Research laboratories keep capped conical tubes of 15 mL and 50 mL in upright freezers at about -80 °C. Staff in thick gloves need to find one tube and take it out before its neighbours warm up. They need an upright freezer rack with two drawers, one for each tube size. The frame stays in its bay while a drawer is pulled towards the door. A drawer is also taken right out and carried to the bench as a tray.

Freezer space costs more than the rack, so places beyond the minimum are welcome. Frost can hold a drawer fast, and the user then braces the frame with one hand and pulls with the other. Each drawer carries a written card that can be read with the door open. Cold air must reach the tubes. The rack is thawed from time to time, washed with detergent and wiped with 70% ethanol.

| Item | Target or limit |
|---|---|
| Volume | 1,500 racks a year |
| Freezer bay, clear | 145 mm wide, 260 mm high, 430 mm deep |
| Capacity | at least 50 tubes of 15 mL and 25 of 50 mL |
| 15 mL tube | up to 17.1 mm diameter, 120 mm long with cap; cap up to 23.5 mm |
| 50 mL tube | up to 30.0 mm diameter, 115 mm long with cap; cap up to 35.5 mm |
| Fit | a warm tube drops into a cold rack by its own weight |
| Contents | 2 kg in each drawer |
| Reach | every tube, with the frame in its bay and carrying the full drawer unaided |
| Force to slide a full, dry drawer | 30 N at most |
| Pull on a handle against frost | 100 N without lasting bend |
| Empty mass | 4 kg at most |
| Temperature | -86 to 40 °C |
| Factory cost | €80 at most |

---

**What the bay leaves for tubes**

Two levels of 120 mm tubes fit into 260 mm of height; three do not. The large tubes set the plan. Their caps are 35.5 mm across, so I space them at 38 mm, each in a 37 mm collar. Three across take 113 mm. Four would take 151 mm, more than the bay. Ten along take 379 mm, and with a 15 mm lap at each end and some clearance the drawer is 416.4 mm long. An eleventh row would need 454 mm against 430. That gives 30 large tubes.

The small drawer has the same length: 15 rows at 25 mm and four across at 29.5 mm, so 60 tubes. The wider spacing leaves 6 mm between caps.

The frame is 417 mm long, 140 mm wide and 252 mm high, with its levels 126 mm apart. In the upper drawer a 120 mm tube has 2.8 mm above its cap.

**A drawer that hangs out of its frame**

A full drawer weighs about 0.95 + 2 = 2.95 kg, or 29 N. Its weight acts about 208 mm behind its face, so past that travel the front wants to drop. I weigh three ways to carry it.

| Guide | For | Against |
|---|---|---|
| Telescopic runners | carry the drawer all the way out | two bought pairs weigh on an €80 rack; frost and stiff grease jam them; the drawer no longer simply lifts away |
| Plain shelf | cheapest | the drawer tips out soon after half travel |
| Shelf with a lipped rail above each side (taken) | dry, no grease or balls to freeze, drawer comes free | load on the rails climbs steeply near the end |

The tray slides between the shelf's flanges with 1.1 mm of play a side for frost. Its rear lip runs 1.3 mm under the rails. At 300 mm out the rails hold down 29 × 92 / 116 = 23 N, and the front droops about 3 mm. At 350 mm it is 62 N, and at 397 mm, where the last large row clears the frame, about 280 N. Thin sheet dents under that, so the user puts a hand under the drawer past 300 mm. This is the price of leaving out runners.

There is no outward stop yet; it must let go by hand, since the drawer must come off as a tray. The back panel stops it inward. The tips of the tray's sides turn in about 2 mm, to find the frame again.

**Standing a tube up without a large mould**

| Holder | Result |
|---|---|
| Bare holes in sheet | cut edges scrape tubes and their writing |
| One moulded insert per drawer | two moulds about 400 mm long for 1,500 shots a year each |
| Punched plate with a small bushing in each hole (taken) | two small moulds, 90,000 and 45,000 shots a year |

The cost aim settles this. The plate lies 86 mm above the drawer's underside, so about 28 to 34 mm of tube and cap stand above the collars for the fingers. The small bore is 17.5 mm at its narrowest. Cooling by 106 K takes off about 17.5 × 106 × 0.0001 = 0.19 mm, which still leaves 0.2 mm over the diameter of a 17.1 mm tube. The large bore is 30.7 mm and keeps more.

Tips stand in a 6.35 mm wire mesh so that they cannot skate. The tray's floor runs on beneath it and catches slim tips. Its drain slots are only 2 mm wide.

**A handle in 13 mm of depth**

The frame leaves 13 mm of the bay's depth. A fixed handle with 25 mm of glove room would cost a row of tubes in each drawer. A swinging wire bail hangs 7 mm deep overall and gives 104 mm between its legs. At rest its grip lies below the card, and flipped up it lies above it.

Under 100 N at mid-grip, each loop takes 50 N at 48.75 mm from the centre. On 3 mm wire that is 50 × 48.75 / 2.65 = 920 MPa. Annealed stainless would bend; hard-drawn spring wire yields at about 1,200 MPa. The loops are raised from the front wall itself, which is therefore the thickest sheet, 1.2 mm.

**Steel, and where it can be thin**

Aluminium would be lighter, but alkaline detergents etch it and it spot-welds poorly. Stainless 304 takes the washing and needs no coat. The shelves, back and trays are 0.6 mm. At 0.8 mm they would add about 0.64 kg and use up the 4 kg limit. Folded flanges give them their stiffness.

| Piece | Count | Material | Process |
|---|---|---|---|
| Shelf (the third, turned over, is the top) | 3 | 304, 0.6 mm | laser, press brake |
| Back | 1 | 304, 0.6 mm | laser, press brake |
| Rail | 4 | 304, 0.8 mm | laser, press brake |
| Upright | 2 | 304, 0.8 mm | laser |
| Tray | 2 | 304, 0.6 mm | laser, press brake |
| Front | 2 | 304, 1.2 mm | laser blank, forming tool |
| Hole plate | 1 of each | 304, 0.8 mm | turret punch, press brake |
| Post | 4 | 304, 0.8 mm | laser, tumbled |
| Bail | 2 | spring steel 301, 3 mm | CNC wire bending |
| Bushing | 60 and 30 | PP | injection moulding |
| Mesh | 2 | 304, 0.7 mm wire | bought, cut to 394 × 128 mm |

At 1,500 racks, laser and brake need no tool of their own. They ask for inside radii of one thickness and relief beside the folds. Only the front earns a forming tool, because it replaces separate hinges and a card holder. Spot welds want laps about 12 mm wide, which sets the flanges at 13.5 to 17 mm. The mesh is the only bought part.

**Order of assembly**

1. Weld the back, shelves, rails and uprights in a jig.
2. Weld the mesh into the open tray, then the front.
3. Slide the hole plate in from the side, under the lips of the front and rear walls, and weld it. Then weld a post at mid-length on each side.
4. Passivate the welded steel. Spring in the bails, one end at a time.
5. Snap in the bushings last, away from weld heat.
6. Slide in the drawers.

**Against the brief**

| Target | Verdict |
|---|---|
| Bay 145 × 260 × 430 mm | met: 140 × 252 × 424 mm over the bails |
| 50 and 25 tubes | met: 60 and 30 |
| Tube length | met: 2.8 mm over the cap, about 1.5 mm with the tail up against the rails |
| Warm tube in a cold rack | to be tested: 0.2 mm left at the small bore by calculation, before moulding tolerance and frost |
| One tube out in thick gloves | not shown: the largest caps stand 2.5 mm apart in the large drawer, and 1.5 mm along and 6 mm across in the small one, so fingers have only the gaps between four caps, about 18 and 15 mm; to be tried with full drawers, and if the grip fails, the holes must be spaced wider at the cost of spare places |
| 2 kg in a drawer | to be tested; a shut drawer rests on its shelf |
| Reach, carried unaided | missed: all rows clear at 397 mm, but a hand is needed past 300 mm, so for the last three of ten large rows and the last four of 15 small ones; see step 3 below |
| 30 N to slide | missed past about 320 mm unless a hand carries the front: at a friction of 0.3, (29 + 2 × 23) × 0.3 = 23 N at 300 mm, but (29 + 2 × 62) × 0.3 = 46 N at 350 mm; step 1 below ends the unaided slide at 300 mm, but a friction of 0.4 would already take (29 + 2 × 23) × 0.4 = 30 N there, so the force is still to be measured on cold, dry sheet |
| 100 N pull | to be tested: the wire has margin; I estimate first yield of the front at about 130 N |
| 4 kg | met: 3.34 kg, about 3.2 of steel and 0.1 of bushings |
| -86 to 40 °C | to be tested: PP is brittle when cold, though its snap fingers bend only once, warm |
| Detergent and ethanol | met by the stainless steels and PP; bleach pits the steel and must be kept off |
| Readable card, cold air | met: the resting grip hangs below the card, and the sides are open between the tray's low sides and the hole plate |
| €80 | not costed: pieces, welding and assembly have to be priced at 1,500 racks a year before release; served by dry slides, small moulds, one shelf form used three times and little special tooling |

Two more weak spots follow from the layout. The frame is not anchored: with 2 kg in the upper drawer and the lower one empty, I estimate that it tips at about 370 mm of travel. And no stop catches a drawer before it comes free.

The model that follows has none of these changes yet, and all three steps hold up its release:

1. Fit each drawer with a stop at 300 mm that a gloved hand can release, and test it with a full drawer that breaks out of frost at 100 N while a hand braces the frame.
2. Check that the freezer's shelf above holds the frame down, or else fasten the frame. Two full drawers at their stops tip it, with 2 × 29 × 92 = 5,336 N mm against about 14 × 208 = 2,912 N mm from the frame's own 14 N, until its tail has risen 260 − 252 = 8 mm and presses on that shelf with (5,336 − 2,912) / 417 = 6 N.
3. Ask the buyer whether the rows still inside at the stop may be reached by releasing it and carrying the front on one hand. If not, the drawers need full-extension runners that still let them come off as trays, and the price, width and behaviour in frost of these have to be worked out.

design.py (build123d, millimetres) builds the pieces and their assembly, and ends with product, the parts list, where each made piece names the folder of its shop programs. Its other words: bodies: what moves as one, the first standing still; joins: how the copies of a body hold; joints: a tree, each at 0 in the pose drawn; flexible: thin and springy; stops: copies that meet at the end of a range; order: each copy with the way it comes from, and how far; show: about six seconds of the product at work; carries: the load of its use; yearly: how many are made in a year; spec: the ratings, loads, sizes and flows of such a product.

FILE: design.py
"""Upright freezer rack with two drawers: 60 tubes of 15 mL above, 30 of 50 mL below."""
from math import cos, radians, sin, tan

from build123d import *


# Stainless sheet; every fold has an inside radius of one thickness
T, PANEL_T, FRONT_T = 0.8, 0.6, 1.2  # all else; shelves, back and trays; drawer fronts

# Frame
LENGTH, WIDTH, HEIGHT = 417, 140, 252
LEVEL = HEIGHT / 2
INNER_W = WIDTH - 2 * T  # between the uprights
RUN = LENGTH - 2  # shelves and rails end clear of the back's folds
SHELF_FLANGE = 13.5
PLATE_Z = 86  # top of the hole plate, from the drawer's underside
RAIL_H, RAIL_LIP = 15, 10
RAIL_PLAY = 1.3  # over the tray's rear lip; half the room over the caps
RAIL_TOP = PLATE_Z + 2 * PANEL_T + RAIL_PLAY + T
UPRIGHT_W, UPRIGHT_H, UPRIGHT_R = 25, 250, 3
BACK_W, BACK_H, BACK_FLANGE = INNER_W + 2 * PANEL_T, 251, 15
CORNER_R = 1.5  # on corners that a hand meets

# Spot welds, two to a lap; the electrodes leave these dents, and nothing is cut for them
SPOT_D, SPOT_DEPTH = 3, 0.05
SPOT_PITCH, SPOT_STAGGER = 14, 2.5
LAPS = [level + z for level in (0, LEVEL) for z in (SHELF_FLANGE / 2, RAIL_TOP - RAIL_H / 2)] + [HEIGHT - SHELF_FLANGE / 2]
UPRIGHT_SPOTS = [(side * SPOT_PITCH / 2, z) for z in LAPS for side in (-1, 1)]
BACK_SPOTS = [(side * SPOT_STAGGER - (BACK_FLANGE + LENGTH - RUN) / 2, z + side * SPOT_STAGGER) for z in LAPS for side in (-1, 1)]
SHELF_SPOTS = [(UPRIGHT_W / 2 + x, z) for x, z in UPRIGHT_SPOTS[:2]]

# Drawer, measured from its underside and from the face of its front
DRAWER_L, DRAWER_W = LENGTH - PANEL_T, 135
WALL_W, WALL_LIP = 131, 15
END_GAP = 3  # relief beside the walls' folds
TRAY_SIDE = 16.5
SIDE_END, TOE_KNEE = DRAWER_L - 8.5, DRAWER_L - 7.5  # the sides' folds end, and their tips toe in
TOE_L, TOE_ANGLE, TOE_Z = 6, 20, 3  # the lead-in to the frame
TAIL_W, TAIL_R = 128, 1.5  # the rear wall's fold, notched so that its punch passes between the toes
DRAIN_L, DRAIN_W, DRAIN_PITCH = 40, 2, 48  # slots in the floor, narrower than a tube's tip; their bridges
DRAIN_SPAN, DRAIN_X = 102, 400  # between the side rows; the rear row
DRAIN_COUNT = 8, 2  # along a side; across the rear
PLATE_L, PLATE_SIDE, PLATE_SIDE_L = DRAWER_L - 2 * END_GAP, 17, 380
PLATE_W = DRAWER_W - 2 * (PANEL_T + T)  # between the posts, so it stays clear of the rails' ends
PLATE_END_W = PLATE_W - 5 * T  # the ends that lie under the walls' lips
POST_W = 17
POST_H = 82  # ends clear of the folds
POST_SPOT = 8  # from its foot to the weld
MESH_PITCH, MESH_COUNT, MESH_X = 6.35, (62, 20), 213
MESH_WIRE = 0.7
MESH_H = 2 * MESH_WIRE

# Bail, and the loops raised from the front for it
PIVOT_Z = 53
LOOP_PITCH, LOOP_W, LOOP_L, LOOP_ANGLE = 88, 9.5, 16, 40
LOOP_PLAY = 0.3
LOOP_SHEAR = 0.1  # the lanced edges stand apart
WIRE, WIRE_R, WIRE_CHAMFER = 3, 6, 0.3
BAIL_W, BAIL_DROP = 107, 28
BAIL_END = 16.5  # straight through the loop and onto the wall beyond
KNEE, CRANK, CRANK_ANGLE = 10, 4, 25
BAIL_SWING = 168  # flipped up, its knees meet the wall

# Label holder: three lips raised from the front
CARD_W, CARD_Z, CARD_H = 71, 26.5, 35
CARD_LIP, CARD_CORNER = 9, 5
CARD_STEP = FRONT_T + 0.6  # room for the card
CARD_SLIT, MITRE_W = 1.5, 2.5

# Bushings: bore, flange, hole in the plate, places along and across, and their pitches
TUBE_15 = dict(bore=17.5, flange=24, hole=20.5, count=(15, 4), pitch=(25, 29.5))  # tube 15 hole
TUBE_50 = dict(bore=30.7, flange=37, hole=34, count=(10, 3), pitch=(38, 38))  # tube 50 hole
FLANGE_H, FLANGE_R, LEAD_IN, SLOT_W = 2, 1, 0.6, 2
SKIRT_H, SKIRT_PLAY, NOSE, DRAFT = 11, 0.15, 0.3, 0.6
FINGER_W, FINGER_L = 6, 8  # two snap fingers rise from the skirt's nose
BARB, BARB_LAND, BARB_RAMP = 0.8, 0.5, 4
CATCH = T + 0.3  # from the flange to the fingers' tips

STANDING = (Align.CENTER, Align.MIN)
HANGING = (Align.CENTER, Align.MAX)


def strip(corners, t=T, radius=None):
    """Section of a folded sheet, from the corners of its middle line."""
    with BuildSketch() as section:
        with BuildLine():
            FilletPolyline(*corners, radius=radius or 1.5 * t)
        trace(line_width=t)
    return section.sketch


def channel(width, depth, t=T):
    """Section of a channel that lies on its back, by its outside sizes."""
    side = (width - t) / 2
    return strip([(-side, depth), (-side, t / 2), (side, t / 2), (side, depth)], t)


def dents(spots):
    with BuildSketch() as marks, Locations(*spots):
        Circle(SPOT_D / 2)
    return marks.sketch


def make_shelf():
    """Bottom, middle and, turned over, the top."""
    with BuildPart() as shelf:
        with BuildSketch(Plane.YZ):
            add(channel(INNER_W, SHELF_FLANGE, PANEL_T))
        extrude(amount=RUN)
        fillet(shelf.edges().filter_by(Axis.Y).group_by(Axis.Z)[-1], CORNER_R)
        for side in (-1, 1):
            with BuildSketch(Plane.XZ.offset(side * (INNER_W / 2 - PANEL_T))):
                add(dents(SHELF_SPOTS))
            extrude(amount=side * SPOT_DEPTH, mode=Mode.SUBTRACT)
    return shelf.part


def make_rail():
    """Its lip keeps a drawn-out drawer from tipping."""
    with BuildPart() as rail:
        with BuildSketch(Plane.YZ):
            add(strip([(T / 2, -RAIL_H), (T / 2, -T / 2), (RAIL_LIP, -T / 2)]))
        extrude(amount=RUN / 2, both=True)
        fillet(rail.edges().filter_by(Axis.Z).group_by(Axis.Y)[-1], CORNER_R)
    return rail.part


def make_upright():
    with BuildPart() as upright:
        with BuildSketch() as outline:
            Rectangle(UPRIGHT_W, UPRIGHT_H, align=STANDING)
            fillet(outline.vertices().group_by(Axis.Y)[-1], UPRIGHT_R)
            fillet(outline.vertices().group_by(Axis.Y)[0], CORNER_R)
        extrude(amount=T)
        with BuildSketch(Plane.XY.offset(T)):
            add(dents(UPRIGHT_SPOTS))
        extrude(amount=-SPOT_DEPTH, mode=Mode.SUBTRACT)
    return upright.part


def make_back():
    with BuildPart() as back:
        with BuildSketch():
            add(channel(BACK_W, BACK_FLANGE, PANEL_T), rotation=90)
        extrude(amount=BACK_H)
        fillet(back.edges().filter_by(Axis.Y).group_by(Axis.X)[0], CORNER_R)
        for side in (-1, 1):
            with BuildSketch(Plane.XZ.offset(side * BACK_W / 2)):
                add(dents(BACK_SPOTS))
            extrude(amount=-side * SPOT_DEPTH, mode=Mode.SUBTRACT)
    return back.part


def drains():
    with BuildSketch() as slots:
        with Locations((DRAWER_L / 2, 0)), GridLocations(DRAIN_PITCH, DRAIN_SPAN, DRAIN_COUNT[0], 2):
            SlotOverall(DRAIN_L, DRAIN_W)
        with Locations((DRAIN_X, 0)), GridLocations(0, DRAIN_PITCH, 1, DRAIN_COUNT[1]):
            SlotOverall(DRAIN_L, DRAIN_W, rotation=90)
    return slots.sketch


def make_tray():
    """Floor, two low sides and the rear wall."""
    # The floor runs on under the mesh and carries the tips that drop through it
    t, toe = PANEL_T, radians(TOE_ANGLE)
    rear, top, side = DRAWER_L - t / 2, PLATE_Z + t / 2, (DRAWER_W - t) / 2
    with BuildPart() as tray:
        with BuildSketch(Plane.XZ):
            add(strip([(END_GAP, t / 2), (rear, t / 2), (rear, top), (DRAWER_L - WALL_LIP, top)], t))
        extrude(amount=WALL_W / 2, both=True)
        with BuildSketch(), Locations((DRAWER_L, 0)), GridLocations(0, 2 * TAIL_W, 1, 2):
            RectangleRounded(2 * (DRAWER_L - SIDE_END), TAIL_W, TAIL_R)
        extrude(amount=TOE_Z, mode=Mode.SUBTRACT)
        with BuildSketch(Plane.YZ.offset(END_GAP)):
            add(channel(DRAWER_W, TRAY_SIDE, t))
        extrude(amount=SIDE_END - END_GAP)
        fillet(tray.edges().filter_by(Axis.Y).group_by(Axis.X)[0].group_by(Axis.Z)[-1], CORNER_R)
        with BuildSketch(Plane.XY.offset(TOE_Z)):
            add(strip([(SIDE_END, side), (TOE_KNEE, side), (TOE_KNEE + TOE_L * cos(toe), side - TOE_L * sin(toe))], t))
            mirror(about=Plane.XZ)
        extrude(amount=TRAY_SIDE - TOE_Z)
        extrude(drains(), amount=t, both=True, mode=Mode.SUBTRACT)
    return tray.part


def lip_plans():
    """Outlines of the label holder's left, lower and right lip."""
    with BuildSketch() as plan:
        with Locations((0, CARD_Z)):
            Rectangle(CARD_W, CARD_H, align=STANDING)
        with Locations((0, CARD_Z + CARD_LIP)):
            Rectangle(CARD_W - 2 * CARD_LIP, CARD_H, align=STANDING, mode=Mode.SUBTRACT)
        fillet(plan.vertices().group_by(Axis.Y)[-1].sort_by(Axis.X)[1:3], CARD_CORNER)
        for side in (-1, 1):
            with Locations((side * CARD_W / 2, CARD_Z)):
                Rectangle(MITRE_W, 4 * CARD_LIP, rotation=side * 45, mode=Mode.SUBTRACT)
    return plan.faces().sort_by(Axis.X)


def card_slit():
    """What is cut away round the lips; its ends are round against tearing."""
    with BuildSketch() as slit:
        with Locations((0, CARD_Z)):
            Rectangle(CARD_W, CARD_H + CARD_SLIT, align=STANDING)
        with Locations((0, CARD_Z + CARD_LIP + CARD_SLIT)):
            Rectangle(CARD_W - 2 * (CARD_LIP + CARD_SLIT), CARD_H, align=STANDING, mode=Mode.SUBTRACT)
        fillet(slit.vertices().group_by(Axis.Y)[-1].sort_by(Axis.X)[1:3], CARD_CORNER + CARD_SLIT)
        add(lip_plans(), mode=Mode.SUBTRACT)
        with Locations((0, CARD_Z + CARD_H + CARD_SLIT / 2)), GridLocations(CARD_W, 0, 2, 1):
            Circle(CARD_SLIT / 2)
        inset = MITRE_W / 2 * cos(radians(45))
        with Locations((0, CARD_Z + inset)), GridLocations(CARD_W - 2 * inset, 0, 2, 1):
            Circle(MITRE_W / 2)
    return slit.sketch


def raised_lip(plan, root, turn):
    """A lip steps up at 45 degrees near its root and runs on flat."""
    low, high = -FRONT_T / 2, CARD_STEP - FRONT_T / 2
    with BuildPart() as lip:
        with BuildSketch(Location(root, turn) * Plane.XZ.location):
            add(strip([(0, low), (FRONT_T, low), (FRONT_T + CARD_STEP, high), (CARD_LIP, high)], FRONT_T))
        extrude(amount=CARD_W, both=True)
        extrude(plan, amount=CARD_STEP, both=True, mode=Mode.INTERSECT)
    return lip.part


def raised_loop():
    """A strap raised to a V; the bail's end passes under its peak and lies on the wall at both sides."""
    low, seat = -FRONT_T / 2, WIRE / 2 + LOOP_PLAY + FRONT_T / 2
    peak = WIRE / 2 + seat / cos(radians(LOOP_ANGLE))
    foot = (peak - low) / tan(radians(LOOP_ANGLE))
    with BuildPart() as loop:
        with BuildSketch(Plane.YZ):
            add(strip([(-LOOP_L / 2, low), (-foot, low), (0, peak), (foot, low), (LOOP_L / 2, low)], FRONT_T, seat))
        extrude(amount=LOOP_W / 2, both=True)
    return loop.part


def make_front():
    """Lies face up, x across the drawer and y up it; its turned edges lap the tray and the hole plate."""
    foot, top, wall = PANEL_T + FRONT_T / 2, PLATE_Z + FRONT_T / 2, -FRONT_T / 2
    roots = [((-CARD_W / 2, CARD_Z), 0), ((0, CARD_Z), 90), ((CARD_W / 2, CARD_Z), 180)]
    with BuildPart() as front:
        with BuildSketch(Plane.YZ):
            add(strip([(foot, -WALL_LIP), (foot, wall), (top, wall), (top, -WALL_LIP)], FRONT_T))
        extrude(amount=WALL_W / 2, both=True)
        with BuildSketch():
            add(card_slit())
            add(lip_plans())
            with Locations((0, PIVOT_Z)), GridLocations(LOOP_PITCH, 0, 2, 1):
                Rectangle(LOOP_W + 2 * LOOP_SHEAR, LOOP_L)
        extrude(amount=-FRONT_T, mode=Mode.SUBTRACT)
        with Locations((0, PIVOT_Z)), GridLocations(LOOP_PITCH, 0, 2, 1):
            add(raised_loop())
        for plan, (root, turn) in zip(lip_plans(), roots):
            add(raised_lip(plan, root, turn))
    return front.part


def bail_corners():
    """Middle line of the hanging bail; it turns about y, and -x is away from the wall."""
    y, knee = BAIL_W / 2, KNEE + CRANK / tan(radians(CRANK_ANGLE))
    half = [(0, y - BAIL_END, 0), (0, y, 0), (0, y, -KNEE), (-CRANK, y, -knee), (-CRANK, y, -BAIL_DROP)]
    return half + [(x, -y, z) for x, y, z in reversed(half)]


def make_bail():
    with BuildPart() as bail:
        with BuildLine() as path:
            FilletPolyline(*bail_corners(), radius=WIRE_R)
        with BuildSketch(Plane(bail_corners()[0], z_dir=(0, 1, 0))):
            Circle(WIRE / 2)
        sweep(path=path.wire())
        chamfer(bail.faces().filter_by(GeomType.PLANE).edges(), WIRE_CHAMFER)
    return bail.part


def places(tube):
    return [(place.position.X, place.position.Y) for place in GridLocations(*tube["pitch"], *tube["count"])]


def make_plate(tube):
    with BuildPart() as plate:
        with BuildSketch(Plane.YZ):
            add(channel(PLATE_W, PLATE_SIDE), rotation=180)
        extrude(amount=PLATE_SIDE_L / 2, both=True)
        fillet(plate.edges().filter_by(Axis.Y).group_by(Axis.Z)[0], CORNER_R)
        with BuildSketch():
            Rectangle(PLATE_L, PLATE_END_W)
        extrude(amount=-T)
        with Locations(*places(tube)):
            Hole(tube["hole"] / 2, T)
    return plate.part


def make_plate_15():
    return make_plate(TUBE_15)


def make_plate_50():
    return make_plate(TUBE_50)


def make_post():
    with BuildPart() as post:
        with BuildSketch():
            RectangleRounded(POST_W, POST_H, CORNER_R)
        extrude(amount=T)
        with BuildSketch(Plane.XY.offset(T)):
            add(dents([(0, POST_SPOT - POST_H / 2)]))
        extrude(amount=-SPOT_DEPTH, mode=Mode.SUBTRACT)
    return post.part


def make_mesh():
    outline = Wire.make_rect(*[n * MESH_PITCH + MESH_WIRE for n in MESH_COUNT])
    opening = Wire.make_rect(MESH_PITCH - MESH_WIRE, MESH_PITCH - MESH_WIRE)
    grid = Face(outline, [place * opening for place in GridLocations(MESH_PITCH, MESH_PITCH, *MESH_COUNT)])
    with BuildPart() as mesh:
        extrude(grid, amount=MESH_H, dir=(0, 0, 1), clean=False)
    return mesh.part


def bore_line(tube):
    """Radius and height of the bore under its lead-in, and at the nose."""
    top = FLANGE_H - LEAD_IN
    return (tube["bore"] / 2, top), (tube["bore"] / 2 + (top + SKIRT_H) * tan(radians(DRAFT)), -SKIRT_H)


def make_bushing(tube):
    """The flange lies on the plate at z = 0, and the fingers snap under it."""
    flange, neck = tube["flange"] / 2, tube["hole"] / 2 - SKIRT_PLAY
    with BuildPart() as bushing:
        with BuildSketch(Plane.XZ) as section:
            Polygon((tube["bore"] / 2 + LEAD_IN, FLANGE_H), *bore_line(tube),
                    (neck - NOSE, -SKIRT_H), (neck, 2 * NOSE - SKIRT_H), (neck, -CATCH - BARB_RAMP),
                    (neck + BARB, -CATCH - BARB_LAND), (neck + BARB, 0),
                    (flange, 0), (flange - FLANGE_H * tan(radians(DRAFT)), FLANGE_H), align=None)
            fillet(section.vertices().group_by(Axis.Y)[-1].sort_by(Axis.X)[-1], FLANGE_R)
        revolve(axis=Axis.Z)
        with BuildSketch():  # the barb stays on the fingers only
            Circle(flange)
            Circle(neck, mode=Mode.SUBTRACT)
            Rectangle(2 * flange, FINGER_W, mode=Mode.SUBTRACT)
        extrude(amount=-SKIRT_H, mode=Mode.SUBTRACT)
        with BuildSketch(Plane.YZ) as slot:  # frees the fingers' sides and tips
            Rectangle(FINGER_W + 2 * SLOT_W, CATCH + FINGER_L, align=HANGING)
            with Locations((0, -CATCH)):
                Rectangle(FINGER_W, FINGER_L, align=HANGING, mode=Mode.SUBTRACT)
            fillet(slot.vertices().filter_by(lambda corner: abs(corner.Y + CATCH) > 0.01), SLOT_W / 3)
        extrude(amount=flange, both=True, mode=Mode.SUBTRACT)
    return bushing.part


def make_bushing_15():
    return make_bushing(TUBE_15)


def make_bushing_50():
    return make_bushing(TUBE_50)


# Where things lie
DRAWERS = LOWER, UPPER = Pos(0, 0, PANEL_T), Pos(0, 0, LEVEL + PANEL_T)
SIDES = Rot(0, 0, 0), Rot(0, 0, 180)
FRONT = Plane(origin=(0, 0, 0), x_dir=(0, -1, 0), z_dir=(-1, 0, 0)).location
PLATE = Pos(DRAWER_L / 2, 0, PLATE_Z)
POSTS = [Pos(DRAWER_L / 2, 0, PLATE_Z / 2) * side * Pos(0, DRAWER_W / 2 - PANEL_T) * Rot(90, 0, 0) for side in SIDES]
PIVOT = Pos(-WIRE / 2, 0, PIVOT_Z)
LOWER_BAIL, UPPER_BAIL = LOWER * PIVOT * Rot(0, BAIL_SWING, 0), UPPER * PIVOT
GRIP = Pos(-CRANK, 0, -BAIL_DROP)

if __name__ == "__main__":
    shelf, rail, upright, back = make_shelf(), make_rail(), make_upright(), make_back()
    tray, front, post, mesh, bail = make_tray(), make_front(), make_post(), make_mesh(), make_bail()
    plate_15, plate_50, bushing_15, bushing_50 = make_plate_15(), make_plate_50(), make_bushing_15(), make_bushing_50()
    assembly = Compound(children=[
        *[Pos(0, 0, z) * shelf for z in (0, LEVEL)],  # Shelf
        Pos(0, 0, HEIGHT) * Rot(180, 0, 0) * shelf,  # Shelf-3
        *[Pos(RUN / 2, 0, z + RAIL_TOP) * side * Pos(0, -INNER_W / 2) * rail for z in (0, LEVEL) for side in SIDES],  # Rail
        *[Pos(UPRIGHT_W / 2, 0) * side * Pos(0, -INNER_W / 2) * Rot(90, 0, 0) * upright for side in SIDES],  # Upright
        Pos(LENGTH, 0) * back,  # Back-1
        *[drawer * tray for drawer in DRAWERS],  # Tray
        *[drawer * FRONT * front for drawer in DRAWERS],  # Front
        *[drawer * Pos(MESH_X, 0, PANEL_T) * mesh for drawer in DRAWERS],  # Mesh
        *[drawer * place * post for drawer in DRAWERS for place in POSTS],  # Post
        LOWER * PLATE * plate_50,  # Plate 50-1
        UPPER * PLATE * plate_15,  # Plate 15-1
        *[LOWER * PLATE * Pos(place) * bushing_50 for place in places(TUBE_50)],  # Bushing 50
        *[UPPER * PLATE * Pos(place) * bushing_15 for place in places(TUBE_15)],  # Bushing 15
        LOWER_BAIL * bail,  # Bail-1
        UPPER_BAIL * bail,  # Bail-2
    ])

STEEL = {"material": "stainless steel 304", "finish": "stainless steel"}
WIRE_GRADE = "stainless spring steel 301"  # hard-drawn 1.4310 wire to EN 10270-3
PLASTIC = {"material": "PP", "finish": "#d9d9d0 plastic"}
SHELVES = ["Shelf-1", "Shelf-2", "Shelf-3"]
RAILS = ["Rail-1", "Rail-2", "Rail-3", "Rail-4"]
ENDS = ["Back-1", "Upright-1", "Upright-2"]
LARGE = [f"Bushing 50-{n + 1}" for n in range(len(places(TUBE_50)))]
SMALL = [f"Bushing 15-{n + 1}" for n in range(len(places(TUBE_15)))]


def posts(n):
    return [f"Post-{2 * n - 1}", f"Post-{2 * n}"]


def drawer_joins(n, plate, bushings):
    tray = f"Tray-{n}"
    laps = [(f"Mesh-{n}", tray), (plate, tray)] + [(a, b) for a in [*posts(n), f"Front-{n}"] for b in (tray, plate)]
    return [[a, b, "weld"] for a, b in laps] + [[bushing, plate, "snap"] for bushing in bushings]


def drawer_steps(n, plate, bushings):
    return [{"put": [f"Tray-{n}"]},
            {"put": [f"Mesh-{n}"], "from": [-1, 0, 0], "travel": LENGTH},
            {"put": [f"Front-{n}"], "from": [-1, 0, 0], "travel": 20},
            {"put": [plate], "from": [0, -1, 0], "travel": WIDTH},
            {"put": posts(n), "from": [0, 0, 1], "travel": PLATE_Z},
            {"put": [f"Bail-{n}"], "from": [-1, 0, 0], "travel": 10},  # one end, then the other with the legs spread 11 mm
            {"put": bushings, "from": [0, 0, 1], "travel": 15}]


def drawer_joints(level, bail, swing):
    # A drawn-out drawer droops until its rear lip meets the rails, and a bail's ends float in their loops
    drawer = f"{level} drawer"
    return [{"name": drawer, "type": "slide", "on": "frame", "moves": drawer, "at": list(bail.position), "axis": [-1, 0, 0],
             "range": [0, DRAWER_L], "comes_out": True},
            {"name": f"{level} bail", "type": "hinge", "on": drawer, "moves": f"{level} bail", "at": list(bail.position), "axis": [0, 1, 0],
             "range": swing, "holds_by": "hand"}]


def drawer_acts(n, level, bail, level_at, tube, weight):
    """Forces with an empty drawer and an empty tube. Past 300 mm the hand at the upright moves under the drawer, which frees the first for the tubes."""
    hand = {"grip": f"Bail-{n}", "at": list((bail * GRIP).position), "hold": "Upright-1", "source": "worked"}
    swing = {"joint": f"{level} bail", "by": [[f"Bail-{n}", f"Front-{n}"]], **hand}
    slide = {"joint": f"{level} drawer", "by": [[f"Tray-{n}", f"Shelf-{n}"]], **hand}
    ware = {"mate": tube, "source": "worked"}
    lifted, lowered = 0.08, -0.06  # the level bail's weight at its grip, plus and less its friction
    return [{"act": f"swing {level} bail out", "from": 0, "to": level_at, "curve": [[0, 0.01], [level_at, lifted if level_at > 0 else lowered]], **swing},
            {"act": f"{level} drawer open", "from": 0, "to": 400, "curve": [[0, 0], [1, 3.5], [5, 2.7], [200, 2.7], [300, 7.5], [320, 3], [400, 2]], **slide},
            {"act": f"{tube} from hole", "curve": [[0, 0], [1, weight], [90, weight]], **ware},
            {"act": f"{tube} into hole", "curve": [[0, -weight], [86, -weight], [87, weight]], **ware},
            {"act": f"{level} drawer shut", "from": 400, "to": 0, "curve": [[400, 2], [320, 3], [300, 7.5], [200, 2.7], [1, 2.7], [0, 8]], **slide},
            {"act": f"let {level} bail drop", "from": level_at, "to": level_at - 90, "curve": [[level_at, lowered], [level_at - 90, 0]], **swing}]


product = {
    "name": "Upright freezer rack with two tube drawers",
    "yearly": 1500,
    "pieces": {
        "Shelf": {"folder": "shelf", **STEEL},
        "Rail": {"folder": "rail", **STEEL},
        "Upright": {"folder": "upright", **STEEL},
        "Back": {"folder": "back", **STEEL},
        "Tray": {"folder": "tray", **STEEL},
        "Front": {"folder": "front", **STEEL},
        "Post": {"folder": "post", **STEEL},
        "Plate 15": {"folder": "plate_15", **STEEL},
        "Plate 50": {"folder": "plate_50", **STEEL},
        "Bail": {"folder": "bail", "flexible": True, **STEEL, "material": WIRE_GRADE},
        "Bushing 15": {"folder": "bushing_15", **PLASTIC},
        "Bushing 50": {"folder": "bushing_50", **PLASTIC},
        "Mesh": {"bought": "welded wire mesh, 4 to the inch, 0.7 wire, cut 394 x 128", "grams": 50, **STEEL},
    },
    "bodies": {
        "frame": SHELVES + RAILS + ENDS,
        "lower drawer": ["Tray-1", "Front-1", "Mesh-1", "Plate 50-1", *posts(1), *LARGE],
        "upper drawer": ["Tray-2", "Front-2", "Mesh-2", "Plate 15-1", *posts(2), *SMALL],
        "lower bail": ["Bail-1"],
        "upper bail": ["Bail-2"],
    },
    # All welds are spot welds.
    "joins": [[shelf, end, "weld"] for shelf in SHELVES for end in ENDS]
    + [[rail, end, "weld"] for n, rail in enumerate(RAILS) for end in ("Back-1", f"Upright-{n % 2 + 1}")]
    + drawer_joins(1, "Plate 50-1", LARGE) + drawer_joins(2, "Plate 15-1", SMALL),
    "joints": drawer_joints("lower", LOWER_BAIL, [-BAIL_SWING, 0]) + drawer_joints("upper", UPPER_BAIL, [0, BAIL_SWING]),
    "stops": [{"joint": "lower drawer", "at": 0, "between": ["Tray-1", "Back-1"]},
              {"joint": "upper drawer", "at": 0, "between": ["Tray-2", "Back-1"]}],
    "order": [{"put": ["Back-1"]},
              {"put": SHELVES, "from": [-1, 0, 0], "travel": 20},
              {"put": RAILS, "from": [-1, 0, 0], "travel": 20},
              {"put": ["Upright-1"], "from": [0, -1, 0], "travel": 20},
              {"put": ["Upright-2"], "from": [0, 1, 0], "travel": 20},
              {"group": "lower", "steps": drawer_steps(1, "Plate 50-1", LARGE)},
              {"group": "upper", "steps": drawer_steps(2, "Plate 15-1", SMALL)},
              {"put": ["@lower"], "from": [-1, 0, 0], "travel": LENGTH + 10},
              {"put": ["@upper"], "from": [-1, 0, 0], "travel": LENGTH + 10}],
    "show": [{"move": {"upper bail": 90}, "seconds": 0.5},
             {"move": {"upper drawer": 280}, "seconds": 1.2},
             {"move": {"upper drawer": 0}, "seconds": 1},
             {"move": {"upper bail": 0, "lower bail": 90 - BAIL_SWING}, "seconds": 0.5},
             {"move": {"lower drawer": 280}, "seconds": 1.2},
             {"move": {"lower drawer": 0}, "seconds": 1},
             {"move": {"lower bail": -BAIL_SWING}, "seconds": 0.6}],
    "carries": [{"on": ["Mesh-1"], "newtons": 20}, {"on": ["Mesh-2"], "newtons": 20}],
    "spec": {
        "size": [424, WIDTH, HEIGHT],
        "grams": 3340,
        "mates": [["Bushing 15-1", "tube 15 hole"], ["Bushing 50-1", "tube 50 hole"]],
        "meets": ["water", "ethanol"],
        "range_c": [-86, 40],
        "loads": [{"on": "Bail-2", "newtons": 100, "way": [-1, 0, 0], "at": list((UPPER_BAIL * GRIP).position)}],  # breaking frost
        "acts": drawer_acts(2, "upper", UPPER_BAIL, 90, "tube 15", 0.07) + drawer_acts(1, "lower", LOWER_BAIL, 90 - BAIL_SWING, "tube 50", 0.13),
    },
}
